Hand-over note after the visit to a regional public authority's catering department.

They run canteens, care-home restaurants and museum cafés, and are short of serving staff. They will tender for delivery robots with three open trays that carry dishes from kitchen to table. Plan for 300 a year. Their acceptance test will go through every figure below.

- Payload: 10 kg on each tray, 30 kg in all.
- Seated guests serve themselves, so dishes must stand between 340 and 700 mm above the floor.
- Every tray takes dishes 180 mm across and 70 mm high. At least one takes glasses 120 mm tall.
- Each tray holds a spill of 0.3 litres. Whatever lies under the dishes must be washable in the kitchen.
- Aisles are 700 mm wide. They want 100 mm free on each side, also while it turns on the spot.
- No taller than 1,200 mm. No heavier than 45 kg empty, since two people lift it into a van.
- 1.2 m/s on the level. Floors are tile and carpet, with ramps of 1:12 and door strips of 6 mm.
- From full speed, loaded, it stops within 0.6 m on a dry level floor. A stop button or a loss of power must bring it to rest, on the ramps too.
- It must notice people and furniture ahead, beside and behind.
- Ten hours of service on one charge. Their charging stations stay: two sprung contacts, one above the other, 50 and 70 mm above the floor, 5 A. It must dock by itself.
- Their own technicians change the battery within ten minutes, with hand tools and the robot on the floor.
- Guests will lean on it: 150 N against the top of the screen and 250 N on the stop button, without damage.

We have our own sheet-metal, machining and plastics shops. Casting, moulding, printing, woodwork, rubber and electronics suppliers are within a day's drive.

---

**1. What the dining room asks**

My mass budget is 35 kg. Adding up the pieces gives nearer 39 kg, still to be weighed, so I size everything for 39 kg empty and 69 kg loaded. Four cases matter: starting on a 1:12 ramp, crossing the foot of that ramp, a hard stop with full trays, and a shove at the top.

**2. Turning within the aisle**

Two driven wheels stand on the centre line of a round body 460 mm across, with castors fore and aft. Driven wheels 150 mm behind the centre would leave more room in front, but the body would then sweep a circle of 2 × (230 + 150) = 760 mm, wider than the aisle. With the axle central, the farthest point is the charge socket, 238 mm out. That leaves (700 − 476)/2 = 112 mm on each side.

**3. Keeping grip at the foot of a ramp**

The castors touch the floor 153 mm ahead of the axle and 143 mm behind it. With the axle at the foot of a ramp they bridge it by 153/12 × 143/296 = 6.2 mm. Rigidly mounted drive wheels would hang in the air there.

So each wheel trails on its own arm under a coil-over shock absorber, with 8.5 mm of travel down and 11 mm up.

- The spring is compressed 6 mm at 27 N/mm, which is 162 N. The levers, 70 to 105 mm, make that 107 N at the tyre. The weight of wheel and arm adds about 30 N. I count on 130 N in all.
- The same levers squared give 12 N/mm at the wheel. At the ramp's foot 130 − 6.2 × 12 = 56 N remains on each tyre.
- The payload settles the castor springs by 294/(4 × 40 + 2 × 12) = 1.6 mm, which raises the tyre load to about 149 N.

The pivot lies 24 mm below the axle and 105 mm ahead. Each newton of braking or backing then takes 58/105 = 0.55 N off the tyre. With the pivot at axle height it would be about 0.8 N.

**4. Torque in the room beside the battery**

Loaded, the ramp takes 56 N, carpet about 20 N and a start at 0.5 m/s² 35 N. That is 111 N, or 111 × 0.0825/2 = 4.6 N m at each 165 mm wheel.

A geared motor with a brake would hold on a ramp. But only 70 mm lies between the tyre's inner face and the battery cradle, too little for an in-line unit. I take 6.5 inch hub motors, rated 5 N m with 10 N m peak; those in the model have no friction brake. A relay on each motor board shorts the windings when power goes or the stop button is pressed. That won't hold on a ramp, so the hub motors must come with a spring-applied brake of more than 56 × 0.0825/2 = 2.3 N m each; on average the two must draw less than the 6 W that ten hours leave spare. Whether such a motor fits between arm and skirt is still to be checked.

Two tyres at 149 N grip with 179 N at friction 0.6. On a wet ramp, at 0.3, they give 89 N: enough to climb (76 N), but not to start at the full rate; there the motor boards must keep the start under 13/69 = 0.19 m/s².

**5. Stopping with full trays**

The trays' middle lies 80 mm ahead of the axle, which puts the loaded centre of mass about 35 mm ahead if the empty robot balances over its axle. The front castors stand as far out as they can swivel inside the skirt, leaving 118 mm of support in front. With a centre of mass some 400 mm up, the rear castors lift at about 1.6 m/s². The body then dives onto the front pair and takes load off the sprung tyres, until both together carry about 200 N. They brake with 200 × 0.6 = 120 N, which is 1.7 m/s², or 0.4 m from full speed. The less they carry, the less they brake, and that keeps the robot from going over.

**6. The load path from tyre to tower**

- Arms: aluminium, 40 × 30 mm, on flanged composite bushes and 16 mm steel pins. A steel plate clamps each axle on its flat.
- Mounts: an aluminium block under the bottom plate carries the pivot, and a post above carries the shock. Dowels line them up.
- Bottom plate: 5 mm steel, so that this mass sits low. Its rim backs the skirt against knocks.
- Deck: 4 mm aluminium on the two pivot posts and two round posts. The four tower posts stand within 40 mm of these supports, so the deck bends little.

**7. Three unequal bays**

Between the tower plate at 378 mm and the head plate at 765 mm, three equal bays would be 129 mm each. Less a 3 mm shelf and a mat whose lip ends 21 mm up, 105 mm remains, and a 120 mm glass does not fit. So the shelves stand at 483 and 611 mm. The entry heights become 81, 104 and about 130 mm, and tall glasses go on the top tray.

Two extruded pillars and a back wall carry the shelves. The pillars leave 230 mm free in front, and the sides stay open. Each tray is a closed pan. Its silicone mat has an area of about 590 cm² behind a lip 16 mm above its floor, so it holds 0.94 l on the level, and it lifts out for washing. Nose down on a 1:12 ramp, water up to the front lip fills a wedge 192 mm long: 302 × 192 × 16/2 = 464,000 mm³, less 57,000 for the mat's cut front corners, which is 0.41 l. One degree more, for the lean of the castor springs, leaves 0.33 l. A 6 mm lip would hold 0.35 l on the level, but less than 0.1 l on that ramp.

**8. Seeing all round through a narrow gap**

A laser scanner looks out through a 30 mm gap between base and tower. It covers 270 degrees, and all four tower posts stand in its blind quarter. Seven ultrasonic modules watch below that plane, three of them the way astern. A depth camera looks ahead; it alone can see what overhangs, such as a table top.

**9. Screen and stop button within reach**

The screen stands on a bent 5 mm aluminium plate, 96 mm wide. A shove of 150 N, 146 mm up from the bend, gives 22 N m and 22,000/400 = 55 MPa, against a yield near 195. The two necks that lead from the foot to the posts, 25 mm wide, take it as a twist of about 11.5 N m each: 11,500/182 = 63 MPa in shear, where about 110 is allowed. The head posts pass through the plastic hood, so the stand is clamped on metal alone. Under the hood, one standoff stands 36 mm to each side of the stop button.

**10. Power and wiring**

A battery of 25.6 V and 20 Ah holds 512 Wh. At 45 W that is 11.4 hours. It slides out through a rear door held by four screws. The stop button's two contacts each hold one drive relay, so either one cuts the drive.

The main loom rises through a 40 mm duct at the rear of the scanner gap. Motor leads leave through the hollow axles and hang in a bow that takes the arm's swing. The antenna sits under the hood, with only plastic above it.

**Making 300 a year**

- Plates, brackets, door, shelves and back wall: laser cut, then bent or rolled where they are not flat. Bends have an inner radius of one thickness, or one and a half on the 5 mm screen stand, with reliefs where flanges meet.
- Skirt, shell, cap, hood and trays: vacuum formed ABS. Injection tools of this size are hard to justify at 300 a year. Forming asks for draft, round corners and 2 mm seams that take up scatter.
- Arms, mounts, posts and pins: sawn, milled or turned from bar.
- Pillars and waist ring: extrusions, the ring rolled to a hoop.
- Mats: pressed silicone.
- Bought: hub motors, shocks, sprung castors, bushes, battery, scanner, camera, computer, screen, stop button and warning labels.

**Assembly and service**

1. Press dowels, pins and bushes. Screw posts, blocks and castors to the bottom plate.
2. Pin each shock and clamp each motor in its arm, then slide them onto their pins from the side.
3. Fit boards, dock contacts and cradle. Close the chassis with the deck.
4. Put the skirt on from below and the shell from above.
5. Build the lower tower aside and screw it on. Add trays and shelves upwards, then head plate, hood and screen.
6. Close the rear cover, slide in the battery, shut the door and lay in the mats.

For repair, with the rear cover and door off and the leads unplugged, the tower comes off after four screws; the front two are reached from below.

**Check against the brief**

- Payload 10 kg a tray: to be tested.
- Dish height: met, 383 to 616 mm.
- Dishes and glasses: met, 81 mm entry at the lowest tray and 130 mm at the top one, and 206 mm inside the mat's lip where it is narrowest.
- Spill: met at rest and at a steady speed, 0.94 l on the level and 0.33 l nose down on a 1:12 ramp.
- Aisle: met, 112 mm free while turning.
- Height: met, 1,051 mm.
- Mass: expected to be met at 35 to 39 kg; to be weighed. Wheel brakes, screen hinge and edge sensors come on top, and have 6 kg.
- Speed: to be tested. 139 rpm at 165 mm gives 1.2 m/s on new tyres, with nothing to spare. Worn ones fall short, so the motors must be ordered with a higher speed.
- Ramp: torque met. A steady climb takes 76 × 0.0825/2 = 3.1 of the rated 5 N m, a start 4.6 of the 10 N m peak. Wet starts and the ramp's foot are to be tested.
- Door strips: to be tested. A 65 mm castor needs a push of 0.71 times its load at 6 mm. Loaded, the front pair carries about 263 N and needs 187 N, over the 179 N of grip at rest. Driving presses the tyres down harder; whether that is enough without a run-up must be worked out. Higher sills must be crawled over.
- Stopping distance: to be tested. I estimate 0.5 m, with a dive of about 4 degrees that may spill full glasses. So the motor boards must ramp ordinary stops to between 1.2 m/s², which takes 0.6 m, and the 1.6 that lifts the rear castors.
- Rest after stop or power loss: met on the level, where nothing drives it once the relays drop; missed on the ramp, where I expect a creep of under 0.1 m/s until wheel brakes are fitted.
- Sensing and docking: to be tested. The contacts match the stations at 50 and 70 mm and charge at 5 A; the stations' voltage is not known yet and must be asked. There is no bumper and no sensor for stair edges, so stairs must be barred on its map. Sensors that see a floor edge from beyond the stopping distance, ahead and astern, must stop the drive as well.
- Ten hours: to be tested. It is 11.4 hours if the mean draw is 45 W, which is an estimate and leaves out the wheel brakes and edge sensors; together they have 6 W. That is for a new battery; the loss by ageing must still be worked out.
- Battery change: four screws and one plug; to be timed.
- Leaning on the screen: missed. The stand holds 150 N by calculation, but a steady push of 60 N or less tips the empty robot backward, and 130 N or less the loaded one. That is the price of a narrow body. No foot within the aisle holds 150 N at 1.04 m, which is 156 N m: 45 kg on a radius of 250 mm resists 110. So the screen needs a hinge that folds it flat at 20 N, where a push turns downward between the castors. That is half the least push that tips the robot: 343 × 0.117/1.04 = 39 N at 35 kg, just after backing, when the rear castors touch the floor only 117 mm behind the axle. A lean on the folded screen and the hood is then to be tested. A level push on the hood, 0.89 m up, still tips the empty robot at 343 × 0.117/0.89 = 45 N, so two labels on the hood, one on its front slope and one behind the screen, warn against leaning on it. Labels don't keep it upright, so this risk remains, and the buyer must be asked whether they accept it.
- Blow on the stop button: to be tested.

**Still open**

The model that follows lacks these:

- Wheel brakes, faster motors, folding screen, edge sensors: no release without them.

design.py (build123d, millimetres) builds the pieces and their assembly, and ends with product, the parts list, where each made piece names the folder of its shop programs. Part 1 of 3:

FILE: design.py
"""Round delivery robot with three trays: two hub motors on sprung and damped arms, and four sprung castors. It drives toward -y."""

import functools
import math

from build123d import *


UP = (Align.CENTER, Align.CENTER, Align.MIN)
DOWN = (Align.CENTER, Align.CENTER, Align.MAX)
CLEAR = {3: 3.4, 4: 4.5, 5: 5.5, 6: 6.6, 10: 10.5}  # clearance holes
TAP_DRILL = {3: 2.5, 4: 3.3, 5: 4.2, 6: 5, 10: 8.5}
PITCH = {3: 0.5, 4: 0.7, 5: 0.8, 6: 1, 10: 1.5}
SUNK_HEAD = 13.44  # ISO 10642 M6
CLINCH_HOLE, CLINCH_STANDOFF_D = 5.4, 4.2  # for a self-clinching nut M4 and standoff M3
LEAD = 0.5  # lead-in chamfers
PIVOT_PRESS, PIN_PRESS, RUN = 0.05, 0.04, 0.03  # pivot pin and shock pin, ground to IT6, over their H7 seats in aluminium, and a pin under its bush (f7)
SHEET = 2  # brackets, cradle, door, back wall and rear cover; bent at an inner radius of one thickness
DRAFT = 1  # formed covers, in hollow tools
SEAM = 2  # under the trimmed rim of shell and hood: it takes up 1.6 of scatter in trim heights and walls


def mirrored(*points):
    return [(s * x, y) for x, y in points for s in (1, -1)]


def quartered(x, y):
    return mirrored((x, -y), (x, y))


def around(azimuth, r, across=0):
    """A place in plan, r from the axis and across to the right of that line. Azimuth 0 is the front, 90 is +x."""
    a = math.radians(azimuth)
    return (r * math.sin(a) + across * math.cos(a), -r * math.cos(a) + across * math.sin(a))


# Drive wheels: bought hub motors, along their own axis (+z is outboard)
TRACK = 360
TYRE_D, TYRE_W, TYRE_EDGE, RIM_D = 165, 45, 6, 140  # 6.5 inch solid tyre
AXLE_Z = TYRE_D / 2
AXLE_D, AXLE_FLAT, AXLE_COLLAR, AXLE_BORE = 16, 6.5, 20, 9  # the flat, from the axis
STATOR_D, STATOR_W = 105, 25

# Castors: bought, each with a trailing arm on a polyurethane spring
FRONT_CASTOR, REAR_CASTOR = (53, -166), (106, 130)  # the front pair, which bears the trays and the braking, as far out as it can swivel inside the skirt
CASTORS = mirrored(FRONT_CASTOR, REAR_CASTOR)
CASTOR_D, CASTOR_W, CASTOR_H, CASTOR_TRAIL = 65, 22, 86, 13  # as it stands under the empty robot
CASTOR_STEM, CASTOR_STEM_L, CASTOR_HEX, CASTOR_RACE, CASTOR_CUP, CASTOR_KING, CASTOR_SHEET, CASTOR_HUB, CASTOR_PIN = 10, 15, (17, 4), 40, 5, 12, 2, 26, 8
CASTOR_ARM, CASTOR_HORN, CASTOR_SWING = (38, 19), 14, (-1.5, 9)  # its pivot ahead of and above the axle, the spring above the pivot; the wheel goes 1 down and 6 up
CASTOR_SPRING_D, CASTOR_SPRING_L, CASTOR_SPRING_FREE, CASTOR_STUD, CASTOR_STUD_AT = 16, 14, 14.6, 5, 18

# Chassis
PLATE_T = 4
BOTTOM_R, BOTTOM_T, BOTTOM_Z = 223, 5, CASTOR_H  # its edge backs the skirt, 3 behind the wall
FLOOR = BOTTOM_Z + BOTTOM_T  # top of the bottom plate
DECK_R, DECK_TOP = 208, 252
DECK_Z = DECK_TOP - PLATE_T
POST_D, POST_TAP, POST_DRILL = 16, 15, 19
POSTS = mirrored((122, 108))
POST_L = DECK_Z - FLOOR
WHEEL_BAY_X, WHEEL_BAY_Y, ARM_BAY_X, ARM_BAY_Y, SHOCK_BAY_X = 153, 99, 91, 46, 120
SONAR_BAY, BATTERY_WINDOW = (60, 201), (130, 180, 20)  # a sonar's bay: its width, and its floor from the axis
DOCK_PORT, DOCK_PORT_D = (-96, 186), 16
DECK_PORTS, PORT_D = [(0, -108), (95, 150)], 40  # cable ways
WALL_PORT_D, GROMMET_BORE = 20, 15
CLIP_D, SMALL_CLIP_D, CLIP_W, CLIP_T, CLIP_GRIP = 8, 4, 10, 1.2, 2.6  # nylon P-clips, each on an M4 screw
LANES = {"supply": (0, 0), "duct": (50, 0), "left": (98, 62), "right": (-98, 62), "left edge": (138, 30), "right edge": (-138, 30)}  # clips of the cables that run fore and aft under the deck
SCANNER_CLIP, SONAR_CLIP, BAY_CLIP, SCREEN_CLIP, STOP_CLIP = (60, 30), (0, 80), (110, 105), (0, -70), (72, 150)

# Suspension
# Each drive wheel trails on its own arm. The pivot lies lower than the axle, so that braking and backing take little load off the tyre.
# A coil-over shock absorber presses each tyre down with 130 N when the robot is empty, at 12 N/mm and 450 N s/m; the payload settles the castors' springs and so adds to that.
# The motor boards ramp a start to 0.5 m/s2. The robot backs at 0.25 m/s at most, goes down a ramp at 0.6 m/s, and crawls over a sill of more than 6.4 at 0.1 m/s.
ARM_X, ARM_T, ARM_W, ARM_L, ARM_SLOPE, ARM_END = 137, 30, 40, 108, -13, 16
SHOCK_AT, SHOCK_SLOT = 32, (34, 14)  # the shock's lower eye along the arm, from the axle, and the slot that takes it
SHOCK_L, SHOCK_OUT, SHOCK_IN = 125, 5.5, 7.5  # between its eyes under the empty robot; its stroke gives the wheel 11 up, and 8.5 down to keep the floor at a ramp's foot
SHOCK_W, SHOCK_EYE_WALL, SHOCK_SHANK, SHOCK_ROD, SHOCK_TUBE, SHOCK_BORE, SHOCK_GLAND, SHOCK_PISTON, SHOCK_BUMPER = 13.5, 4, 10, 6, 18, 14, 8, 6, (14, 7)
COIL_D, COIL_WIRE, COIL_TURNS, COIL_L, COIL_FREE = 28, 4, 8, 50, 56  # seven of its turns work: 27 N/mm
COIL_Z, COIL_SEAT_D, COIL_SEAT_T, COIL_COLLAR_T = 36, 30, 3, 6  # from the lower eye; the collar is threaded, to set the preload
CLEVIS_D, CLEVIS_L, CLEVIS_HEAD, CLEVIS_HOLE, CLEVIS_END = 8, 35, (14, 3), 2, 3.5  # ISO 2341 B
SPLIT_PIN_D, SPLIT_PIN_LEGS, SPLIT_PIN_EYE, SPLIT_PIN_OPEN = 1.75, (18.5, 16), (3.5, 4), 60  # ISO 1234, 2 x 16
PIVOT, SHOCK_FOOT = ((-d * math.cos(math.radians(ARM_SLOPE)), AXLE_Z + d * math.sin(math.radians(ARM_SLOPE))) for d in (ARM_L, SHOCK_AT))  # y and z
SHOCK_LEAN = math.degrees(math.asin((SHOCK_FOOT[0] - PIVOT[0]) / SHOCK_L))
SHOCK_TOP = (PIVOT[0], SHOCK_FOOT[1] + SHOCK_L * math.cos(math.radians(SHOCK_LEAN)))  # straight over the pivot
PIVOT_D, PIVOT_COLLAR, PIVOT_TAP, PIVOT_DRILL, PIN_D, PIN_COLLAR, PIN_SEAT_L, END_PLAY = 16, 22, 13, 17, 12, 16, 19, 0.2
BUSH_WALL, BUSH_L, BUSH_FLANGE, WASHER = 1, 12, 24, (25, 6.4, 1.5)
BUSH_SEAT = PIVOT_D + 2 * BUSH_WALL  # H7
MOUNT_X, MOUNT_T, MOUNT_W, BLOCK_H, BLOCK_SINK = 108, 20, 45, 51, (11, 7)  # the post above the bottom plate and the block under it
MOUNT_SCREWS, MOUNT_DOWELS = mirrored((14.5, 0)), mirrored((6, 0))  # along y, from the pivot
MOUNT_TAP, MOUNT_DRILL, DOWEL_D, DOWEL_L, DOWEL_DRILL = 18, 22, 5, 20, 11
PIVOT_JOURNAL_L, PIN_JOURNAL_L = ARM_T + 2 * BUSH_WALL + END_PLAY, SHOCK_W + 5 * END_PLAY
PIVOT_COLLAR_L, PIN_COLLAR_L = (ARM_X - MOUNT_X - (MOUNT_T + journal) / 2 for journal in (PIVOT_JOURNAL_L, PIN_JOURNAL_L))
CLAMP_T, CLAMP_GAP, CLAMP_HOLES, CLAMP_TAP, CLAMP_DRILL = 6, 0.5, quartered(8, 13), 13, 16  # its screws are tightened to 2 N m
AXLE_SHOULDER = ARM_X + ARM_T / 2 - TRACK / 2
AXLE_FROM = AXLE_SHOULDER - ARM_T

# Battery: it slides in through the rear door, under the cradle
BATTERY_W, BATTERY_L, BATTERY_H, BATTERY_Y, BATTERY_PLAY = 170, 230, 80, 90, 1
CRADLE_X, CRADLE_Z = BATTERY_W / 2 + BATTERY_PLAY + SHEET / 2, FLOOR + BATTERY_H + BATTERY_PLAY  # middle of its walls, underside of its top
CRADLE_BACK, CRADLE_STOP, CRADLE_FOOT, CRADLE_FOOT_Y = 178, (140, 30), 110, (48, 112)
CRADLE_SCREWS = mirrored((101, 58), (101, 102))
DOOR_R, DOOR_AZIMUTH, DOOR_LAP, DOOR_SCREW, DOOR_SCREW_Z, DOOR_Z, DOOR_GAP = 228, 157, 24, 15, (110, 152), (81, 244), 1
DOOR_OPENING, DOOR_CORNER = 225, 6
PAD_H, PAD_T, PAD_SPAN = 40, 12, 42  # it presses on the battery's rear corners

# Boards: power and motor boards lie on the cradle, the power board with its fuses and most of its plugs toward the door; the control board stands in front of it
BOARD_T, BOARD_LIFT, BOARD_EDGE, CLINCH_STANDOFF_L = 1.6, 20, 5, 12
MOTOR_BOARD, POWER_BOARD, CONTROL_BOARD = (100, 80), (160, 96), (100, 64)
MOTOR_BOARD_PLACES = [Pos(s * 42, 29, CRADLE_Z + CLINCH_STANDOFF_L) * Rot(0, 0, s * 90) for s in (1, -1)]
POWER_BOARD_PLACE, CONTROL_BOARD_PLACE = Pos(0, 128, CRADLE_Z + CLINCH_STANDOFF_L), Pos(0, -110, FLOOR + BOARD_LIFT) * Rot(0, 0, -90)
MOTOR_PLUGS = {"supply": (45, -16), "phases": (0, -31), "sensors": (28, -35), "bus in": (10, 35), "bus out": (30, 35)}
POWER_PLUGS = {"battery": (-61, 40), "right motor": (-2, -8), "left motor": (8, -8), "dock": (-56, 18), "socket": (-71, 18), "switch": (60, 41), "stop": (42, 41),
               "computer": (64, 28), "scanner": (49, 28), "control": (28, 28)}
CONTROL_PLUGS = {"sonar 4": (-32, -24), "sonar 2": (-18, -24), "bus": (0, -24), "sonar 1": (18, -24), "sonar 7": (32, -24), "supply": (-43, 0), "usb": (20, 24),
                 "sonar 3": (-34, 26), "sonar 6": (-22, 26), "sonar 5": (33, 26)}
SIGNAL_PLUG_H, POWER_PLUG_H = 3, {"phases": 15, "battery": 8, "supply": 8, "left motor": 8, "right motor": 8}  # where the leads end

# Base covers
BASE_R = 230
# The walls are drawn even, at the most that forming leaves of sheets of 6, 5, 4, 5 and 3. Skirt, shell and cap, drawn with a plug from the disc over the tool alone,
# have means of 3, 2.5 and 2.9, and two thirds of that in their corners; the seams take this up
SKIRT_WALL, SHELL_WALL, CAP_WALL, HOOD_WALL, TRAY_WALL = 3.4, 2.8, 3, 3.4, 2.7
SKIRT_LIFT, COVER_LIFT = 55, 40  # standoffs
SKIRT_Z = BOTTOM_Z - SKIRT_LIFT - SKIRT_WALL
RING_Z0, RING_Z1 = 146, 168
RING_BORE_R, RING_TONGUE, RING_TONGUE_T, RING_GLUE, RING_SPAN = 224.5, 7, 1.6, 0.1, 300  # it ends at the door
SHELL_Z = RING_Z1 + SEAM
SHELL_TOP = DECK_TOP + COVER_LIFT + SHELL_WALL
CAP_Z, CAP_TOP = 325, 372
BASE_EDGE, CAP_EDGE = 10, 5
SKIRT_STANDOFFS, SKIRT_REAR_SCREW = [*quartered(170, 112), (0, -200)], (0, 199)
SHELL_STANDOFFS = mirrored((125, -85), (45, 160))
CAP_SCREWS = [*mirrored((60, -150), (180, -20)), (0, 200), (-120, 150)]
CASTOR_WELL_D, WHEEL_WELL, WELL_CUT = 100, (54, 174, 14), 9

# Sensors and fittings of the base
SONARS = (30, -30, 140, -140)
REAR_SONARS, REAR_SONAR_Z = (180, 160, -160), 268  # in the shell, over the door: they watch the way astern
SONAR_Z, SONAR_EYE, SONAR_HOLE, SONAR_PITCH = 94, 16, 17, 32
SONAR_BODY, SONAR_EYE_L, SONAR_SCREWS = (52, 22, 12), 11, [(0, 6), (0, -6)]
SONAR_PAD, SONAR_PILOT = (14, 24, 8), 2.3  # bonded to the cover between the eyes, which end at its outer face
CAMERA_Z, CAMERA_WINDOWS, CAMERA_WINDOW_H, CAMERA_WINDOW_R = 186, [(-32, 21), (0, 35), (32, 21)], 15, 4
CAMERA_BODY, CAMERA_FACE, CAMERA_SCREWS = (88, 20, 20), 221, 60
CAMERA_BACK = CAMERA_FACE - CAMERA_BODY[2]
CAMERA_BRACKET_W, CAMERA_FOOT, CAMERA_FOOT_HOLES = 100, 24, mirrored((40, 15))
SCANNER_Y, SCANNER_W, SCANNER_BASE_H, SCANNER_H, SCANNER_SCREWS = -165, 60, 36, 80, 44
BEZEL_W, BEZEL_R, BEZEL_BACK, BEZEL_T = 144, 217, -122, 1.5
SWITCH_AZIMUTH, SWITCH_Z, SWITCH_HOLE = 75, 204, 20
CHARGE_AZIMUTH, CHARGE_Z, CHARGE_HOLE = -142, 215, 16.2  # GX16 socket for a mains charger
GX_THREAD, GX_FRONT, GX_BACK, GX_FLANGE, GX_BORE, GX_PITCH, GX_PIN, GX_CUP, GX_NUT = 16, 11.5, 7.5, (19, 2.5), 13.2, 7.6, 2, 4.5, 18
DOCK_Z, DOCK_BLOCK, DOCK_R, DOCK_BACK, DOCK_SCREWS = 60, (84, 38, 16), 6, 215, 68
CONTACT, CONTACT_PITCH, CONTACT_PROUD, CONTACT_SCREWS = (50, 10, 10), 20, 2, 30
CONTACT_POCKET, CONTACT_TAP, CONTACT_DRILL, DOCK_COUNTERBORE = (CONTACT[0] + 0.2, CONTACT[1] + 0.2), 5.5, 7, (8, 6)
BOSS_D, BOSS_L, BOSS_HOLE, BOSS_TAP, BOSS_DRILL = 8, 11, 8.5, 9, 11  # a contact's terminal passes through the block, so that the lug is clamped on the brass alone
LUG_D, LUG_HOLE, LUG_T, LUG_NECK, LUG_BARREL, LUG_SLEEVE, LOCK_WASHER = 8.5, 4.3, 0.8, 7.8, (4, 4.8), (4.9, 10.5), (7.6, 4.1, 0.9)
DOCK_FOOT, DOCK_TAB_W, DOCK_BRACKET_SCREWS, DOCK_WINDOW = 26, 24, mirrored((30, 199)), (46, 34)

# Tower
TOWER_R, TOWER_FRONT = 225, 192
TOWER_PLATE_T = 6
TOWER_Z = CAP_TOP + TOWER_PLATE_T
HEAD_Z = 765
HEAD_TOP = HEAD_Z + PLATE_T
GAP_POSTS = mirrored((82, -64), (110, 90))  # in the scanner's blind quarter
GAP_POST_L = CAP_TOP - DECK_TOP
DRIVER_PORTS, DRIVER_PORT_D = GAP_POSTS[:2], 14  # in skirt and bottom plate: the front posts are unscrewed from below, and come off with the tower
DUCT_D, DUCT_WALL, DUCT_Z0, DUCT_Z1 = 40, 2, 286, 382
PILLAR_AZIMUTH, PILLAR_SPAN = 38.4, 14
PILLAR_BACK_R, PILLAR_BACK_W, PILLAR_LAND = 203, 28, (26, 219)
PILLAR_PORT_R, PILLAR_PORT_PITCH, PILLAR_TAP, PILLAR_CROSS_TAP, PILLAR_CROSS_DRILL = 213, 18, 14, 11, 14
PILLAR_L = HEAD_Z - TOWER_Z
PILLAR_PORTS = [around(s * PILLAR_AZIMUTH, PILLAR_PORT_R, k * PILLAR_PORT_PITCH / 2) for s in (1, -1) for k in (1, -1)]
WALL_Y = 45
WALL_FLANGE, WALL_FOOT, WALL_FLANGE_W = 24, 36, 380  # the foot is the longer, so that a driver passes the top flange
WALL_SCREWS, WALL_FOOT_SCREWS = ([(x, WALL_Y + reach - 8) for x in (-165, 0, 165)] for reach in (WALL_FLANGE, WALL_FOOT))
WALL_PORT = (180, 412)  # x and z
REAR_R, REAR_AZIMUTH, REAR_LAP, REAR_SCREW, REAR_SCREW_Z = 224, 108, 22, 9, (410, 571.5, 733)
VENT, VENT_PITCH, VENTS, VENT_Z = (5, 50), 3.5, 13, (430, 715)
SHELF_Z, SHELF_T, SHELF_R, SHELF_BACK = (483, 611), 3, 224, 33
SHELF_TAB_W, SHELF_FLANGE_W, SHELF_LEG, SHELF_SCREW_DROP, SHELF_SCREWS = 24, 320, 26, 17, (-130, 0, 130)
SHELF_TAB_LEG, SHELF_TAB_DROP = 34, 25  # room for a driver under the shelf
TRAY_Z = (TOWER_Z, *SHELF_Z)
TRAY_H, TRAY_DRAFT, TRAY_CORNER, TRAY_EDGE = 12, 5, 8, 4
MAT_W, MAT_T, MAT_CORNER, MAT_FRONT, MAT_BACK = 306, 2, 10, 7 - TOWER_FRONT, SHELF_BACK - 6
MAT_H, MAT_COVE = 18, 2  # its lip, 9 above the tray's rim, holds a spill of 0.3 l on a ramp of 1:12 too, and it lifts out to be washed
MAT_SIDE = [(MAT_W / 2 - 48, MAT_FRONT), (MAT_W / 2 - 48, MAT_FRONT + 24), (MAT_W / 2, MAT_FRONT + 62), (MAT_W / 2, MAT_BACK)]
MAT_OUTLINE = MAT_SIDE + [(-x, y) for x, y in reversed(MAT_SIDE)]
COMPUTER, COMPUTER_AT, COMPUTER_HOLES = (115, 110, 45), (-20, 138), quartered(64, 35)
SOCKET, SOCKET_H = (8, 8, 13), 28
SOCKETS = {"screen": -44, "light": -32, "camera": 0, "supply": 12, "scanner": 24, "control": 36, "speaker": -40}  # along its sides
JACK_D, JACK_L, JACK_H, JACKS = 6.35, 9, 13, (-22, -6)  # RP-SMA, for the antenna

# Hood
RIDGE_Z = HEAD_TOP + GAP_POST_L + HOOD_WALL
BROW_Z, RIDGE_FRONT, RIDGE_BACK, REAR_SLOPE = 833, -160, -112, 45
HOOD_DECK_Z = HEAD_TOP + COVER_LIFT + HOOD_WALL
HOOD_EDGE, HOOD_CORNER, HOOD_CREASE = 7, 16, 10
HOOD_DRAFT = 3  # formed over a raised tool
HEAD_POSTS = mirrored((65, -146), (65, -124))
SPIGOT_D, SPIGOT_L, SPIGOT_HOLE = 12, HOOD_WALL + 0.6, 12.5  # the posts pass through the hood, which lies on their shoulders: the stand is clamped on metal
ANTENNA_AT, ANTENNA_D, ANTENNA_H, ANTENNA_STUD, ANTENNA_NUT = (105, 100), 49, 29, (12, 14), (17, 4)  # on the head plate, under plastic alone
HOOD_STANDOFFS = mirrored((165, 105), (36, 140))  # the inner pair bears a blow on the stop button
HEAD_PORTS = [(-12, 28), (36, 28), (-134, 88)]  # where the leads of screen and speaker hang down
HOOD_PORT_Y = -82
STOP_AT, STOP_HOLE, STOP_DEEP, STOP_WELL = (0, 140), 22.3, 47, 56
WARNING, WARNING_Y = (140, 30, 0.3), 60  # labels against leaning: one on the front slope, one behind the screen
SPEAKER_AT, SPEAKER_W, SPEAKER_BASKET, SPEAKER_PITCH = (-90, 115), 52, 48, 42  # it faces down, and is heard through the rear cover's slots
BASKET_H, BASKET_T, SPEAKER_MAGNET, POLE_PLATE = 18, 0.8, (40, 20, 8), 3

# Screen, in its own plane: x across, y up from its lower edge, z out of its front
SCREEN_W, SCREEN_H, SCREEN_T, SCREEN_CORNER, SCREEN_LEAN = 220, 150, 16, 3, 20
SCREEN_FOOT = (-125, RIDGE_Z + 10)  # y and z of its lower back edge
PANEL, PANEL_Y = (184, 114, 13), 62
LIGHT_BAR, LIGHT_BAR_Y = (178, 6, 4), 126
SCREEN_POCKETS = [(w + 0.6, h + 0.6, corner, y, depth) for (w, h, depth), corner, y in ((PANEL, 5.5, PANEL_Y), (LIGHT_BAR, 3, LIGHT_BAR_Y))]
RAIL_L, RAIL_W, RAIL_H, RAIL_WALL = 214, 20, 10, 1.5
VESA, SCREEN_PORT_D, LIGHT_PORT_D = 75, 20, 6  # VESA 75
STAND_T, STAND_W, STAND_H, STAND_PORT_D = 5, 96, 140, 24
STAND_Z = HEAD_TOP + GAP_POST_L + SPIGOT_L
STAND_FOOT_W, STAND_TOE, STAND_ROOT, STAND_WING = 148, -158, -133, -116


def board_holes(size):
    return quartered(size[0] / 2 - BOARD_EDGE, size[1] / 2 - BOARD_EDGE)


def in_plan(place, points):
    return [tuple((place * Pos(*p)).position)[:2] for p in points]


def shifted(points, x=0, y=0):
    return [(u + x, v + y) for u, v in points]


def facing(azimuth, r=0, z=0):
    """A place on the robot's side: z points outward, y up."""
    return Rot(0, 0, azimuth) * Pos(0, -r, z) * Rot(90, 0, 0)


def on_cover(azimuth, z, inset=0):
    """A place on the drafted wall of skirt or shell."""
    rim, lean = (SHELL_Z, -DRAFT) if z > SHELL_Z else (RING_Z0, DRAFT)
    return facing(azimuth, BASE_R - inset - abs(z - rim) * math.tan(math.radians(DRAFT)), z) * Rot(lean, 0, 0)


def folded(*corners, t=SHEET, inner=1):
    """The section of a bent sheet, from the corners of its middle line; the inner radius is in thicknesses."""
    with BuildSketch() as section:
        with BuildLine():
            FilletPolyline(*corners, radius=(inner + 0.5) * t)
        trace(line_width=t)
    return section.sketch


def tower_outline(inset=0, corner=HOOD_CORNER):
    with BuildSketch() as outline:
        Circle(TOWER_R - inset)
        with Locations((0, inset - TOWER_FRONT)):
            Rectangle(2 * TOWER_R, TOWER_R, align=(Align.CENTER, Align.MAX), mode=Mode.SUBTRACT)
        fillet(outline.vertices().group_by(Axis.Y)[0], corner - inset)
    return outline.sketch


def clip_screw(d):
    """Where a P-clip's screw lies, from its cable."""
    return Pos(d / 2 + 8, 0)


FLIP = Rot(0, 180, 0)
CRADLE_STANDOFFS = [*[p for place in MOTOR_BOARD_PLACES for p in in_plan(place, board_holes(MOTOR_BOARD))], *in_plan(POWER_BOARD_PLACE, board_holes(POWER_BOARD))]
BOARD_STANDOFFS = in_plan(CONTROL_BOARD_PLACE, board_holes(CONTROL_BOARD))
PIVOT_SCREWS, PIVOT_DOWELS = (mirrored(*[(MOUNT_X, PIVOT[0] + y) for y, _ in places]) for places in (MOUNT_SCREWS, MOUNT_DOWELS))
CLIPS = [*[Pos(x, y, DECK_Z) * FLIP for x, y in LANES.values()], Pos(*BAY_CLIP, TOWER_Z) * Rot(0, 0, 90), Pos(*SCREEN_CLIP, HEAD_TOP), Pos(*SONAR_CLIP, DECK_TOP)]
SMALL_CLIPS = [Pos(*SCANNER_CLIP, DECK_TOP), Pos(*STOP_CLIP, HEAD_Z) * Rot(0, 0, -90) * FLIP]
CLIP_SCREWS = [p * clip_screw(d) for d, places in ((CLIP_D, CLIPS), (SMALL_CLIP_D, SMALL_CLIPS)) for p in places]
DECK_CLIP_HOLES, TOWER_CLIP_HOLES, HEAD_CLIP_HOLES = ([(p.position.X, p.position.Y) for p in CLIP_SCREWS if abs(p.position.Z - z) < 2 * PLATE_T] for z in (DECK_Z, TOWER_Z, HEAD_Z))
CAMERA_BRACKET_SCREWS = shifted(CAMERA_FOOT_HOLES, y=-CAMERA_BACK)
SCANNER_HOLES = quartered(SCANNER_SCREWS / 2, SCANNER_SCREWS / 2)
COMPUTER_SCREWS = shifted(COMPUTER_HOLES, *COMPUTER_AT)
SPEAKER_SCREWS = shifted(quartered(SPEAKER_PITCH / 2, SPEAKER_PITCH / 2), *SPEAKER_AT)
VESA_HOLES = shifted(quartered(VESA / 2, VESA / 2), y=PANEL_Y)
DUCT_AT = DECK_PORTS[1]
SHELL_HOLES = [(SCANNER_W + 6, [(0, SCANNER_Y)]), (DUCT_D + 3, [DUCT_AT]), (POST_D + 2, GAP_POSTS), (CLEAR[4], SHELL_STANDOFFS)]
CAP_HOLES = [(DUCT_D + 3, [DUCT_AT]), (POST_D + 2, GAP_POSTS), (11, PILLAR_PORTS), (CLEAR[4], CAP_SCREWS)]
HOOD_HOLES = [(SPIGOT_HOLE, RIDGE_Z, HEAD_POSTS), (CLEAR[4], HOOD_DECK_Z, HOOD_STANDOFFS), (STOP_HOLE, HOOD_DECK_Z, [STOP_AT])]
# Notches in the rims, as width, depth and corner: for the door, and under it for the dock block, so that the skirt slides on past both
SKIRT_NOTCHES = [(DOOR_OPENING, RING_Z0 - DOOR_Z[0] + DOOR_GAP, DOOR_CORNER), (DOCK_BLOCK[0] + 2 * DOOR_GAP, RING_Z0 - DOCK_Z + DOCK_BLOCK[1] / 2 + DOOR_GAP, DOCK_R + DOOR_GAP)]
SHELL_NOTCHES = [(DOOR_OPENING, DOOR_Z[1] + DOOR_GAP - SHELL_Z, DOOR_CORNER)]
SCREEN_PLACE = Pos(0, *SCREEN_FOOT) * Rot(90 - SCREEN_LEAN, 0, 0)
HOOD_PORT_PLACE = Pos(0, HOOD_PORT_Y, RIDGE_Z - (HOOD_PORT_Y - RIDGE_BACK) * math.tan(math.radians(REAR_SLOPE))) * Rot(-REAR_SLOPE, 0, 0)
SWITCH_PLACE, CHARGE_PLACE = on_cover(SWITCH_AZIMUTH, SWITCH_Z), on_cover(CHARGE_AZIMUTH, CHARGE_Z)
DOOR_SCREW_PLACES = [facing(s * DOOR_AZIMUTH, DOOR_R, z) * Pos(-s * DOOR_SCREW, 0, 0) for s in (1, -1) for z in DOOR_SCREW_Z]
REAR_SCREW_PLACES = [facing(s * REAR_AZIMUTH, REAR_R, z) * Pos(-s * REAR_SCREW, 0, 0) for s in (1, -1) for z in REAR_SCREW_Z]


# Chassis


def make_bottom_plate():
    with BuildPart() as plate:
        with BuildSketch() as outline:
            Circle(BOTTOM_R)
            for s in (1, -1):
                with Locations((s * BOTTOM_R, 0)):
                    Rectangle(2 * (BOTTOM_R - WHEEL_BAY_X), 2 * WHEEL_BAY_Y, mode=Mode.SUBTRACT)
                    Rectangle(2 * (BOTTOM_R - ARM_BAY_X), 2 * ARM_BAY_Y, mode=Mode.SUBTRACT)
                    Rectangle(2 * (BOTTOM_R - SHOCK_BAY_X), WHEEL_BAY_Y, align=(Align.CENTER, Align.MAX), mode=Mode.SUBTRACT)
            with Locations(*[Rot(0, 0, a) * Pos(0, -BOTTOM_R) for a in SONARS]):
                Rectangle(SONAR_BAY[0], 2 * (BOTTOM_R - SONAR_BAY[1]), mode=Mode.SUBTRACT)
            fillet([v for v in outline.vertices() if abs(v.Y) > 1], 3)
            with Locations((0, BATTERY_Y)):
                RectangleRounded(*BATTERY_WINDOW, mode=Mode.SUBTRACT)
        extrude(amount=BOTTOM_T)
        for d, places in ((DOCK_PORT_D, [DOCK_PORT]), (DRIVER_PORT_D, DRIVER_PORTS), (CLEAR[10], CASTORS), (CLEAR[6], POSTS + PIVOT_SCREWS), (DOWEL_D, PIVOT_DOWELS),
                          (4, SKIRT_STANDOFFS + CRADLE_SCREWS + DOCK_BRACKET_SCREWS), (3, BOARD_STANDOFFS)):
            with Locations(*places):
                Hole(d / 2)
    return plate.part


def make_deck():
    with BuildPart() as deck:
        Cylinder(DECK_R, PLATE_T, align=UP)
        for d, places in ((PORT_D, DECK_PORTS), (CLEAR[6], POSTS + GAP_POSTS + PIVOT_SCREWS), (CLEAR[3], shifted(SCANNER_HOLES, y=SCANNER_Y)),
                          (4, SHELL_STANDOFFS + CAMERA_BRACKET_SCREWS + DECK_CLIP_HOLES)):
            with Locations(*places):
                Hole(d / 2)
    return deck.part


def tapped_hole(m, tap, drill):
    """A blind tapped hole with its drill's point, down from z = 0."""
    r = TAP_DRILL[m] / 2
    with BuildPart() as hole:
        with BuildSketch(Plane.XZ):
            Polygon((0, 0), (0, -drill - r * math.tan(math.radians(31))), (r, -drill), (r, -tap), (m / 2, -tap), (m / 2, 0), align=None)
        revolve(axis=Axis.Z)
    return hole.part


def tapped_rod(d, length, m, tap, drill):
    with BuildPart() as rod:
        Cylinder(d / 2, length, align=UP)
        chamfer(rod.edges().filter_by(GeomType.CIRCLE), LEAD)
        with Locations(Pos(0, 0, length), Rot(180, 0, 0)):
            add(tapped_hole(m, tap, drill), mode=Mode.SUBTRACT)
    return rod.part


def make_chassis_post():
    return tapped_rod(POST_D, POST_L, 6, POST_TAP, POST_DRILL)


def make_tower_post():
    return tapped_rod(POST_D, GAP_POST_L, 6, POST_TAP, POST_DRILL)


def make_head_post():
    with BuildPart() as post:
        Cylinder(POST_D / 2, GAP_POST_L, align=UP)
        chamfer(post.edges().sort_by(Axis.Z)[0], LEAD)
        Cylinder(SPIGOT_D / 2, GAP_POST_L + SPIGOT_L, align=UP)
        chamfer(post.edges().sort_by(Axis.Z)[-1], LEAD)
        with Locations(Pos(0, 0, GAP_POST_L + SPIGOT_L), Rot(180, 0, 0)):
            add(tapped_hole(6, POST_TAP, POST_DRILL), mode=Mode.SUBTRACT)
    return post.part


# Suspension: the flat pieces lie in the xy plane, with their pins along z


def reamed_seat(d, t, both=True):
    """A through hole in a piece t thick about z = 0, with its lead-ins."""
    r = d / 2
    with BuildPart() as seat:
        with BuildSketch(Plane.XZ):
            Polygon((0, t / 2), (0, -t / 2), *([(r + LEAD, -t / 2), (r, LEAD - t / 2)] if both else [(r, -t / 2)]), (r, t / 2 - LEAD), (r + LEAD, t / 2), align=None)
        revolve(axis=Axis.Z)
    return seat.part


def dowel_hole():
    """Reamed and blind, down from z = 0."""
    r = DOWEL_D / 2
    with BuildPart() as hole:
        with BuildSketch(Plane.XZ):
            Polygon((0, 0), (0, -DOWEL_DRILL - r * math.tan(math.radians(31))), (r, -DOWEL_DRILL), (r, 0), align=None)
        revolve(axis=Axis.Z)
    return hole.part


def make_carrier():
    """The drive wheel's arm: x runs from the axle to the pivot. The axle's flat stands proud of the end, so that the clamp squeezes it."""
    end = CLAMP_GAP - AXLE_FLAT
    with BuildPart() as carrier:
        with BuildSketch():
            with Locations((end, 0)):
                Rectangle(ARM_L + ARM_END - end, ARM_W, align=(Align.MIN, Align.CENTER))
                SlotCenterToCenter(-2 * end, AXLE_D, mode=Mode.SUBTRACT)
        extrude(amount=ARM_T / 2, both=True)
        with BuildSketch(Plane.XZ):
            with Locations((SHOCK_AT, 0)):
                SlotOverall(*SHOCK_SLOT)
        extrude(amount=ARM_W / 2, both=True, mode=Mode.SUBTRACT)
        for x, d in ((ARM_L, BUSH_SEAT), (SHOCK_AT, CLEVIS_D)):
            with Locations((x, 0)):
                add(reamed_seat(d, ARM_T), mode=Mode.SUBTRACT)
        with Locations(*[Pos(end, y, z) * Rot(0, -90, 0) for z, y in CLAMP_HOLES]):
            add(tapped_hole(5, CLAMP_TAP, CLAMP_DRILL), mode=Mode.SUBTRACT)
    return carrier.part


def make_axle_clamp():
    with BuildPart() as clamp:
        with BuildSketch():
            RectangleRounded(ARM_T, ARM_W, 3)
            with Locations(*CLAMP_HOLES):
                Circle(CLEAR[5] / 2, mode=Mode.SUBTRACT)
        extrude(amount=CLAMP_T)
    return clamp.part


POST_SEAT = (0, SHOCK_TOP[1] - FLOOR)


def make_pivot_post():
    """Its foot lies on y = 0, over the arm's pivot; it carries the shock's pin."""
    foot, head = Rot(90, 0, 0), Pos(0, POST_L) * Rot(-90, 0, 0)
    with BuildPart() as post:
        Box(MOUNT_W, POST_L, MOUNT_T, align=(Align.CENTER, Align.MIN, Align.CENTER))
        with Locations(POST_SEAT):
            add(reamed_seat(PIN_D, MOUNT_T, both=False), mode=Mode.SUBTRACT)
        with Locations(foot, head), Locations(*MOUNT_SCREWS):
            add(tapped_hole(6, MOUNT_TAP, MOUNT_DRILL), mode=Mode.SUBTRACT)
        with Locations(foot), Locations(*MOUNT_DOWELS):
            add(dowel_hole(), mode=Mode.SUBTRACT)
    return post.part


def make_pivot_block():
    """It hangs from y = 0, and carries the arm's pivot."""
    with BuildPart() as block:
        Box(MOUNT_W, BLOCK_H, MOUNT_T, align=(Align.CENTER, Align.MAX, Align.CENTER))
        with Locations((0, PIVOT[1] - BOTTOM_Z)):
            add(reamed_seat(PIVOT_D, MOUNT_T, both=False), mode=Mode.SUBTRACT)
        with Locations(Pos(0, -BLOCK_H) * Rot(90, 0, 0)), Locations(*MOUNT_SCREWS):
            CounterBoreHole(CLEAR[6] / 2, BLOCK_SINK[0] / 2, BLOCK_SINK[1])
        with Locations(Rot(-90, 0, 0)), Locations(*MOUNT_DOWELS):
            add(dowel_hole(), mode=Mode.SUBTRACT)
    return block.part


def collared_pin(d, press, collar, collar_l, journal_l):
    """It is pressed in below z = 0, up to its collar; beyond that lies the journal, tapped for the screw of its washer."""
    with BuildPart() as pin:
        Cylinder((d + press) / 2, PIN_SEAT_L, align=DOWN)
        Cylinder(collar / 2, collar_l, align=UP)
        Cylinder((d - RUN) / 2, collar_l + journal_l, align=UP)
        rims = pin.edges().filter_by(GeomType.CIRCLE).sort_by(Axis.Z)
        chamfer([rims[0], rims[-1]], LEAD)
        with Locations((0, 0, collar_l + journal_l)):
            add(tapped_hole(6, PIVOT_TAP, PIVOT_DRILL), mode=Mode.SUBTRACT)
    return pin.part


def make_pivot_pin():
    return collared_pin(PIVOT_D, PIVOT_PRESS, PIVOT_COLLAR, PIVOT_COLLAR_L, PIVOT_JOURNAL_L)


def make_shock_pin():
    return collared_pin(PIN_D, PIN_PRESS, PIN_COLLAR, PIN_COLLAR_L, PIN_JOURNAL_L)


def tube(d, bore, length):
    with BuildPart() as piece:
        Cylinder(d / 2, length, align=UP)
        Hole(bore / 2)
    return piece.part


def make_bush():
    """Its flange seats on z = 0."""
    with BuildPart() as bush:
        Cylinder(BUSH_FLANGE / 2, BUSH_WALL, align=UP)
        Cylinder(BUSH_SEAT / 2, BUSH_L - BUSH_WALL, align=DOWN)
        Hole(PIVOT_D / 2)
    return bush.part


# Shock absorber, bought whole: it stands along z from its lower eye, with its pins along x; its valves, seals and the eyes' bushes are not drawn


TUBE_Z = COIL_Z + SHOCK_BUMPER[1] + SHOCK_IN
PISTON_Z = TUBE_Z + SHOCK_GLAND + SHOCK_OUT


def shock_eye(bore, shank):
    """An eye on the origin, with a shank that reaches to z = shank."""
    with BuildPart() as eye:
        Cylinder(SHOCK_SHANK / 2, abs(shank), align=UP if shank > 0 else DOWN)
        with Locations(Rot(0, 90, 0)):
            Cylinder(bore / 2 + SHOCK_EYE_WALL, SHOCK_W)
            Cylinder(bore / 2 + RUN, SHOCK_W, mode=Mode.SUBTRACT)
    return eye.part


def make_shock_rod():
    with BuildPart() as rod:
        add(shock_eye(CLEVIS_D, COIL_Z))
        with Locations((0, 0, COIL_Z)):
            Cylinder(COIL_SEAT_D / 2, COIL_SEAT_T, align=DOWN)
            Cylinder(SHOCK_ROD / 2, PISTON_Z - COIL_Z, align=UP)
        with Locations((0, 0, PISTON_Z)):
            Cylinder(SHOCK_BORE / 2 - RUN, SHOCK_PISTON, align=UP)
    return rod.part


def make_shock_body():
    top = SHOCK_L - PIN_D - SHOCK_EYE_WALL
    with BuildPart() as body:
        with Locations((0, 0, TUBE_Z)):
            Cylinder(SHOCK_TUBE / 2, top - TUBE_Z, align=UP)
        with Locations((0, 0, COIL_Z + COIL_L)):
            Cylinder(COIL_SEAT_D / 2, COIL_COLLAR_T, align=UP)
        with Locations((0, 0, SHOCK_L)):
            add(shock_eye(PIN_D, top - SHOCK_L))
        with Locations((0, 0, TUBE_Z)):
            Cylinder(SHOCK_ROD / 2 + RUN, SHOCK_GLAND, align=UP, mode=Mode.SUBTRACT)
        with Locations((0, 0, TUBE_Z + SHOCK_GLAND)):
            Cylinder(SHOCK_BORE / 2, top - TUBE_Z - 2 * SHOCK_GLAND, align=UP, mode=Mode.SUBTRACT)
    return body.part


def make_shock_bumper():
    return tube(SHOCK_BUMPER[0], SHOCK_ROD, SHOCK_BUMPER[1])


def make_shock_spring():
    """Its ends are ground flat."""
    with BuildPart() as spring:
        with BuildLine() as coil:
            Helix(COIL_L / COIL_TURNS, COIL_L, (COIL_D - COIL_WIRE) / 2)
        with BuildSketch(Plane(coil.line @ 0, z_dir=coil.line % 0)):
            Circle(COIL_WIRE / 2)
        sweep(path=coil.line, is_frenet=True)
        Box(2 * COIL_D, 2 * COIL_D, COIL_L, align=UP, mode=Mode.INTERSECT)
    return spring.part


def swing(stroke):
    """How far the arm turns, lifting its wheel, when the shock shortens by stroke."""
    arm, post = ARM_L - SHOCK_AT, SHOCK_TOP[1] - PIVOT[1]
    return round(90 + ARM_SLOPE - math.degrees(math.acos((arm ** 2 + post ** 2 - (SHOCK_L - stroke) ** 2) / (2 * arm * post))), 2)


# Battery bay and brackets


def make_cradle():
    """Built at its place: a tunnel with a stop in front, a foot on each side, and a flange for each edge of the door."""
    front, top, relief = BATTERY_Y - BATTERY_L / 2 - SHEET / 2, CRADLE_Z + SHEET / 2, 2.5 * SHEET
    r, a = DOOR_R - 1.5 * SHEET, math.radians(DOOR_AZIMUTH)
    corner, end = (CRADLE_X * math.sin(a) - r) / math.cos(a), around(DOOR_AZIMUTH, r, 1 - DOOR_LAP)
    with BuildPart() as cradle:
        with BuildSketch(Plane.XZ.offset(-CRADLE_BACK)):
            add(folded((-CRADLE_X, FLOOR + relief), (-CRADLE_X, top), (CRADLE_X, top), (CRADLE_X, FLOOR + relief)))
        extrude(amount=CRADLE_BACK - front - relief)
        with BuildSketch(Plane.YZ):
            add(folded((front, top - CRADLE_STOP[1]), (front, top), (0, top)))
        extrude(amount=CRADLE_STOP[0] / 2, both=True)
        for s in (1, -1):
            with BuildSketch(Plane.XZ.offset(-CRADLE_FOOT_Y[1])):
                add(folded((s * CRADLE_X, top - relief), (s * CRADLE_X, FLOOR + SHEET / 2), (s * CRADLE_FOOT, FLOOR + SHEET / 2)))
            extrude(amount=CRADLE_FOOT_Y[1] - CRADLE_FOOT_Y[0])
            with BuildSketch(Plane.XY.offset(FLOOR + relief)):
                add(folded((s * CRADLE_X, CRADLE_BACK - 1), (s * CRADLE_X, corner), (s * end[0], end[1])))
            extrude(amount=top - FLOOR - 2 * relief)
        for d, places in ((CLEAR[4], [(x, y, FLOOR + SHEET / 2) for x, y in CRADLE_SCREWS]), (CLINCH_STANDOFF_D, [(x, y, top) for x, y in CRADLE_STANDOFFS]),
                          (CLINCH_HOLE, [place * Pos(0, 0, -1.5 * SHEET) for place in DOOR_SCREW_PLACES])):
            with Locations(*places):
                Cylinder(d / 2, SHEET, mode=Mode.SUBTRACT)
    return cradle.part


def rolled(r, azimuth, lap):
    """The section of a sheet round the rear, with a straight end at each side."""
    with BuildSketch() as section:
        with BuildLine():
            for skin in (r, r - SHEET):
                ThreePointArc(around(azimuth, skin), (0, skin), around(-azimuth, skin))
            for s in (1, -1):
                Polyline(*[around(s * azimuth, skin, -s * along) for skin, along in ((r, 0), (r, lap), (r - SHEET, lap), (r - SHEET, 0))])
        make_face()
    return section.sketch


def make_door():
    """Built at its place."""
    with BuildPart() as door:
        with BuildSketch(Plane.XY.offset(DOOR_Z[0])):
            add(rolled(DOOR_R, DOOR_AZIMUTH, DOOR_LAP))
        extrude(amount=DOOR_Z[1] - DOOR_Z[0])
        fillet(door.edges().filter_by(lambda e: abs(e.length - SHEET) < 0.01 and abs(e.center().X) > DOOR_OPENING / 2 - 5), DOOR_CORNER)
        with Locations(*DOOR_SCREW_PLACES):
            Cylinder(CLEAR[4] / 2, 3 * SHEET, mode=Mode.SUBTRACT)
    return door.part


def make_battery_pad():
    """As stuck to the door."""
    with BuildPart() as pad:
        with BuildSketch(Plane.XZ.rotated((0, 0, 90 - PAD_SPAN / 2))):
            with Locations((DOOR_R - SHEET - PAD_T / 2, 0)):
                Rectangle(PAD_T, PAD_H)
        revolve(axis=Axis.Z, revolution_arc=PAD_SPAN)
    return pad.part


def angle_bracket(width, height, foot, foot_holes):
    """An upright with its front on y = 0 and a foot on z = 0 that reaches to y = foot."""
    with BuildPart() as bracket:
        with BuildSketch(Plane.YZ):
            add(folded((foot, SHEET / 2), (SHEET / 2, SHEET / 2), (SHEET / 2, height)))
        extrude(amount=width / 2, both=True)
        fillet([*bracket.edges().filter_by(Axis.Y).group_by(Axis.Z)[-1], *bracket.edges().filter_by(Axis.Z).group_by(Axis.Y)[-1 if foot > 0 else 0]], 3)
        with Locations(*foot_holes):
            Hole(CLEAR[4] / 2)
    return bracket.part


def sensor_bracket(width, axis_z, foot, foot_holes, pitch, port):
    with BuildPart() as bracket:
        add(angle_bracket(width, axis_z + 11, foot, foot_holes))
        with BuildSketch(facing(0, 0, axis_z)):
            Circle(port / 2)
            with GridLocations(pitch, 0, 2, 1):
                Circle(CLEAR[3] / 2)
        extrude(amount=-SHEET, mode=Mode.SUBTRACT)
    return bracket.part


def make_sonar_pad():
    with BuildPart() as pad:
        Box(*SONAR_PAD, align=DOWN)
        with Locations(*SONAR_SCREWS):
            Hole(SONAR_PILOT / 2)
    return pad.part


def make_camera_bracket():
    with BuildPart() as bracket:
        add(sensor_bracket(CAMERA_BRACKET_W, DECK_Z - CAMERA_Z, CAMERA_FOOT, CAMERA_FOOT_HOLES, CAMERA_SCREWS, 14))
        with Locations(*shifted(SCANNER_HOLES[:2], y=SCANNER_Y + CAMERA_BACK)):  # round the heads of the scanner's screws
            Hole(4)
    return bracket.part


def make_dock_bracket():
    """It hangs under the bottom plate, so z points down; its tab carries the rear of the skirt."""
    far = SKIRT_LIFT - SHEET / 2
    with BuildPart() as bracket:
        add(angle_bracket(DOCK_BLOCK[0], SKIRT_LIFT - 2.5 * SHEET, DOCK_FOOT, [(x, DOCK_BACK - y) for x, y in DOCK_BRACKET_SCREWS]))
        with BuildSketch(Plane.YZ):
            add(folded((SHEET / 2, far - 10), (SHEET / 2, far), (DOCK_FOOT, far)))
        extrude(amount=DOCK_TAB_W / 2, both=True)
        with Locations((0, DOCK_BACK - SKIRT_REAR_SCREW[1], far)):
            Cylinder(CLINCH_HOLE / 2, SHEET, mode=Mode.SUBTRACT)
        with BuildSketch(facing(0, 0, BOTTOM_Z - DOCK_Z)):
            RectangleRounded(*DOCK_WINDOW, 3)
            with GridLocations(DOCK_SCREWS, 0, 2, 1):
                Circle(CLINCH_HOLE / 2)
        extrude(amount=-SHEET, mode=Mode.SUBTRACT)
    return bracket.part


def make_dock_block():
    with BuildPart() as block:
        with BuildSketch():
            RectangleRounded(*DOCK_BLOCK[:2], DOCK_R)
        extrude(amount=DOCK_BLOCK[2])
        with BuildSketch(Plane.XY.offset(DOCK_BLOCK[2])):
            with GridLocations(0, CONTACT_PITCH, 1, 2):
                SlotOverall(*CONTACT_POCKET)
        extrude(amount=CONTACT_PROUD - CONTACT[2], mode=Mode.SUBTRACT)
        with GridLocations(CONTACT_SCREWS, CONTACT_PITCH, 2, 2):
            Hole(CLEAR[3] / 2)
        with GridLocations(0, CONTACT_PITCH, 1, 2):
            Hole(BOSS_HOLE / 2)
        with Locations(*[(x, y, DOCK_BLOCK[2]) for x, y in mirrored((DOCK_SCREWS / 2, 0))]):
            CounterBoreHole(CLEAR[4] / 2, DOCK_COUNTERBORE[0] / 2, DOCK_COUNTERBORE[1])
    return block.part


def make_dock_contact():
    with BuildPart() as contact:
        with BuildSketch():
            SlotOverall(*CONTACT[:2])
        extrude(amount=CONTACT[2])
        chamfer(contact.edges().group_by(Axis.Z)[-1], LEAD)
        with Locations(*[Pos(x, y) * Rot(180, 0, 0) for x, y in mirrored((CONTACT_SCREWS / 2, 0))]):
            add(tapped_hole(3, CONTACT_TAP, CONTACT_DRILL), mode=Mode.SUBTRACT)
        Cylinder(BOSS_D / 2, BOSS_L, align=DOWN)
        with Locations(Pos(0, 0, -BOSS_L) * Rot(180, 0, 0)):
            add(tapped_hole(4, BOSS_TAP, BOSS_DRILL), mode=Mode.SUBTRACT)
    return contact.part


def make_lug():
    """Its wire leaves along +x."""
    with BuildPart() as lug:
        with BuildSketch():
            Circle(LUG_D / 2)
            Rectangle(LUG_NECK - 0.2, 0.85 * LUG_BARREL[0], align=(Align.MIN, Align.CENTER))
            Circle(LUG_HOLE / 2, mode=Mode.SUBTRACT)
        extrude(amount=LUG_T)
        with Locations(Pos(LUG_NECK - LUG_T, 0, LUG_BARREL[0] / 2) * Rot(0, 90, 0)):
            add(tube(LUG_BARREL[0], LUG_BARREL[0] - 2 * LUG_T, LUG_BARREL[1]))
    return lug.part


def make_lug_sleeve():
    with BuildPart() as sleeve:
        with Locations(Pos(LUG_NECK, 0, LUG_BARREL[0] / 2) * Rot(0, 90, 0)):
            add(tube(LUG_SLEEVE[0], LUG_BARREL[0] + 2 * RUN, LUG_SLEEVE[1]))
    return sleeve.part

# Hub motor, bought whole: its bearings, windings, magnets, Hall sensors and encoder are sealed inside and not drawn


def make_motor_stator():
    with BuildPart() as stator:
        with Locations((0, 0, AXLE_FROM)):
            Cylinder(AXLE_D / 2 - 0.01, ARM_T, align=UP)
            chamfer(stator.edges().sort_by(Axis.Z)[0], LEAD)
            Cylinder(AXLE_BORE / 2, ARM_T, align=UP, mode=Mode.SUBTRACT)  # the leads leave here
            with Locations((-AXLE_FLAT, 0)):
                Box(AXLE_D, AXLE_D, ARM_T, align=(Align.MAX, Align.CENTER, Align.MIN), mode=Mode.SUBTRACT)
        with Locations((0, 0, AXLE_SHOULDER)):
            Cylinder(AXLE_COLLAR / 2, TYRE_W / 2 - 4 - AXLE_SHOULDER, align=UP)
        Cylinder(STATOR_D / 2, STATOR_W)
    return stator.part


def make_motor_wheel():
    with BuildPart() as wheel:
        Cylinder(RIM_D / 2, TYRE_W)
        chamfer(wheel.edges().filter_by(GeomType.CIRCLE), 1)
        Cylinder(STATOR_D / 2 + 0.5, STATOR_W + 0.2, mode=Mode.SUBTRACT)
        with Locations((0, 0, TYRE_W / 2 - 3)):
            Cylinder(AXLE_COLLAR / 2 + 0.03, TYRE_W, align=DOWN, mode=Mode.SUBTRACT)
    return wheel.part


def make_tyre():
    with BuildPart() as tyre:
        Cylinder(TYRE_D / 2, TYRE_W)
        fillet(tyre.edges().filter_by(GeomType.CIRCLE), TYRE_EDGE)
        Hole(RIM_D / 2)
        with Locations(*[(0, 0, z) for z in (-10, 0, 10)]):  # tread grooves
            Torus(TYRE_D / 2, 1.5, mode=Mode.SUBTRACT)
    return tyre.part


# Castor: it seats on z = 0 and its wheel trails toward +x; its ball races are not drawn


CASTOR_AXLE = Location((CASTOR_TRAIL, 0, CASTOR_D / 2 - CASTOR_H), (90, 0, 0))
FORK_TOP = -CASTOR_HEX[1] - CASTOR_CUP - 0.2
CASTOR_PIVOT = Pos(-CASTOR_ARM[0], 0, CASTOR_ARM[1]) * CASTOR_AXLE  # x to the rear, y up
CASTOR_ARM_W = CASTOR_HUB + 2 * CASTOR_SHEET
CASTOR_HORN_FACE = CASTOR_PIVOT * Pos(-CASTOR_SHEET / 2, CASTOR_HORN) * Rot(0, -90, 0)  # the spring stands on it


def castor_stud(turn=0):
    """Where the stud that ends the arm's travel lies, about the pivot."""
    return Rot(0, 0, -math.degrees(math.atan2(*CASTOR_ARM[::-1])) - turn) * Pos(CASTOR_STUD_AT, 0)


def make_castor_stem():
    with BuildPart() as stem:
        Cylinder(CASTOR_STEM / 2, CASTOR_STEM_L, align=UP)
        chamfer(stem.edges().sort_by(Axis.Z)[-1], 1)
        with BuildSketch():
            RegularPolygon(CASTOR_HEX[0] / 2, 6, major_radius=False)
        extrude(amount=-CASTOR_HEX[1])
        with Locations((0, 0, -CASTOR_HEX[1])):
            Cylinder(CASTOR_RACE / 2, CASTOR_CUP, align=DOWN)
        fillet(stem.edges().filter_by(GeomType.CIRCLE).group_by(SortBy.RADIUS)[-1].sort_by(Axis.Z)[-1], CASTOR_CUP / 2)
        with Locations((0, 0, FORK_TOP + 0.2)):
            Cylinder(CASTOR_KING / 2, CASTOR_SHEET + 0.4, align=DOWN)
        with Locations((0, 0, FORK_TOP - CASTOR_SHEET - 0.2)):  # the lower race
            Cylinder(CASTOR_HUB / 2 - 2, 3, align=DOWN)
    return stem.part


def make_castor_fork():
    inside, front, rear = CASTOR_ARM_W + 0.4, -CASTOR_SPRING_L - 1.5 * CASTOR_SHEET, CASTOR_ARM[0]
    top = FORK_TOP - CASTOR_PIVOT.position.Z
    with BuildPart() as fork:
        with BuildSketch(Plane(CASTOR_PIVOT)):  # legs, crown and the spring's wall
            with Locations((front, top)):
                Rectangle(rear - front, CASTOR_SHEET, align=(Align.MIN, Align.MAX))
                Rectangle(CASTOR_SHEET, top - CASTOR_PIN / 2, align=(Align.MIN, Align.MAX))
            Circle(CASTOR_PIN)
            with Locations(castor_stud()):
                Circle(CASTOR_STUD)
            make_hull()
        extrude(amount=inside / 2 + CASTOR_SHEET, both=True)
        with Locations(CASTOR_PIVOT * Pos(front + CASTOR_SHEET, top - CASTOR_SHEET)):
            Box(CASTOR_D, CASTOR_D, inside, align=(Align.MIN, Align.MAX, Align.CENTER), mode=Mode.SUBTRACT)
        with Locations((0, 0, FORK_TOP)):
            Cylinder(CASTOR_RACE / 2, CASTOR_SHEET, align=DOWN)
            Cylinder(CASTOR_KING / 2 + 0.1, CASTOR_SHEET, align=DOWN, mode=Mode.SUBTRACT)
        with Locations(CASTOR_PIVOT * castor_stud()):
            Cylinder(CASTOR_STUD / 2, inside)
            Cylinder(CASTOR_STUD / 2, CASTOR_HUB, mode=Mode.SUBTRACT)
        with Locations(CASTOR_PIVOT):
            Cylinder(CASTOR_PIN / 2, inside + 2 * CASTOR_SHEET + 3)
    return fork.part


def make_castor_arm():
    low, high = CASTOR_SWING
    with BuildPart() as arm:
        with BuildSketch(Plane(CASTOR_PIVOT)):
            with Locations((0, 0), (CASTOR_ARM[0], -CASTOR_ARM[1])):
                Circle(1.1 * CASTOR_PIN)
            with Locations((0, CASTOR_HORN)):
                Rectangle(CASTOR_SHEET, CASTOR_SPRING_D)
            make_hull()
            with Locations(castor_stud((low + high) / 2)):
                Circle(CASTOR_STUD / 2 + 2 * CASTOR_STUD_AT * math.sin(math.radians(high - low) / 4), mode=Mode.SUBTRACT)
        extrude(amount=CASTOR_ARM_W / 2, both=True)
        with Locations(CASTOR_PIVOT):
            Box(2 * CASTOR_D, 2 * CASTOR_D, CASTOR_HUB, mode=Mode.SUBTRACT)
            Cylinder(0.8 * CASTOR_PIN, CASTOR_HUB)
            Cylinder(CASTOR_PIN / 2 + RUN, CASTOR_ARM_W, mode=Mode.SUBTRACT)
        with Locations(CASTOR_PIVOT * Pos(0, CASTOR_HORN)):
            Box(CASTOR_SHEET, CASTOR_SPRING_D, CASTOR_HUB)
        with Locations(CASTOR_AXLE):
            Cylinder(0.8 * CASTOR_PIN, CASTOR_ARM_W + 6)
            Cylinder(0.8 * CASTOR_PIN, CASTOR_HUB, mode=Mode.SUBTRACT)
            Cylinder(CASTOR_PIN / 2, CASTOR_HUB)
    return arm.part


def make_castor_spring():
    """The pegs that centre it are not drawn"""
    with BuildPart() as spring:
        Cylinder(CASTOR_SPRING_D / 2, CASTOR_SPRING_L, align=UP)
        chamfer(spring.edges().filter_by(GeomType.CIRCLE), 1)
    return spring.part


def make_castor_wheel():
    with BuildPart() as wheel:
        with Locations(CASTOR_AXLE):
            Cylinder(CASTOR_D / 2, CASTOR_W)
            fillet(wheel.edges().filter_by(GeomType.CIRCLE), 0.2 * CASTOR_W)
            Cylinder(0.37 * CASTOR_D, CASTOR_W, mode=Mode.SUBTRACT)
            Cylinder(0.37 * CASTOR_D, CASTOR_W / 2)
            Cylinder(1.6 * CASTOR_PIN, CASTOR_HUB - 0.4)
            Cylinder(CASTOR_PIN / 2 + 0.1, CASTOR_HUB, mode=Mode.SUBTRACT)
    return wheel.part


# Base covers: each is a pan with its rim on z = 0 and its floor toward +z


def pan(height, edge, inset=0):
    r = BASE_R - inset
    with BuildPart() as body:
        Cone(r, r - (height - inset) * math.tan(math.radians(DRAFT)), height - inset, align=UP)
        fillet(body.edges().group_by(Axis.Z)[-1], edge - inset)
    return body.part


SKIRT_H, SHELL_H, CAP_H = RING_Z0 - SKIRT_Z, SHELL_TOP - SHELL_Z, CAP_TOP - CAP_Z
NOTCH_CUTS = (36, 11)  # from the pan's rear, to clear its curve at the door and at the dock block


def rear_notch(width, depth, corner):
    with BuildSketch(facing(180, BASE_R)) as cut:
        RectangleRounded(width, 2 * depth, corner)
    return cut.sketch


def make_skirt():
    """It is fitted upside down, turned about y."""
    with BuildPart() as skirt:
        add(pan(SKIRT_H, BASE_EDGE))
        add(pan(SKIRT_H, BASE_EDGE, SKIRT_WALL), mode=Mode.SUBTRACT)
        with BuildSketch(Plane.XY.offset(SKIRT_H)):
            with Locations(*CASTORS):
                Circle(CASTOR_WELL_D / 2)
            with GridLocations(TRACK, 0, 2, 1):
                RectangleRounded(*WHEEL_WELL)
            with Locations(*SKIRT_STANDOFFS, SKIRT_REAR_SCREW):
                Circle(CLEAR[4] / 2)
            with Locations(*DRIVER_PORTS):
                Circle(DRIVER_PORT_D / 2)
        extrude(amount=-WELL_CUT, mode=Mode.SUBTRACT)
        with Locations(*[facing(a, BASE_R, RING_Z0 - SONAR_Z) for a in SONARS]), GridLocations(SONAR_PITCH, 0, 2, 1):
            Cylinder(SONAR_HOLE / 2, 20, mode=Mode.SUBTRACT)
        for notch, cut in zip(SKIRT_NOTCHES, NOTCH_CUTS):
            extrude(rear_notch(*notch), amount=-cut, mode=Mode.SUBTRACT)
    return skirt.part
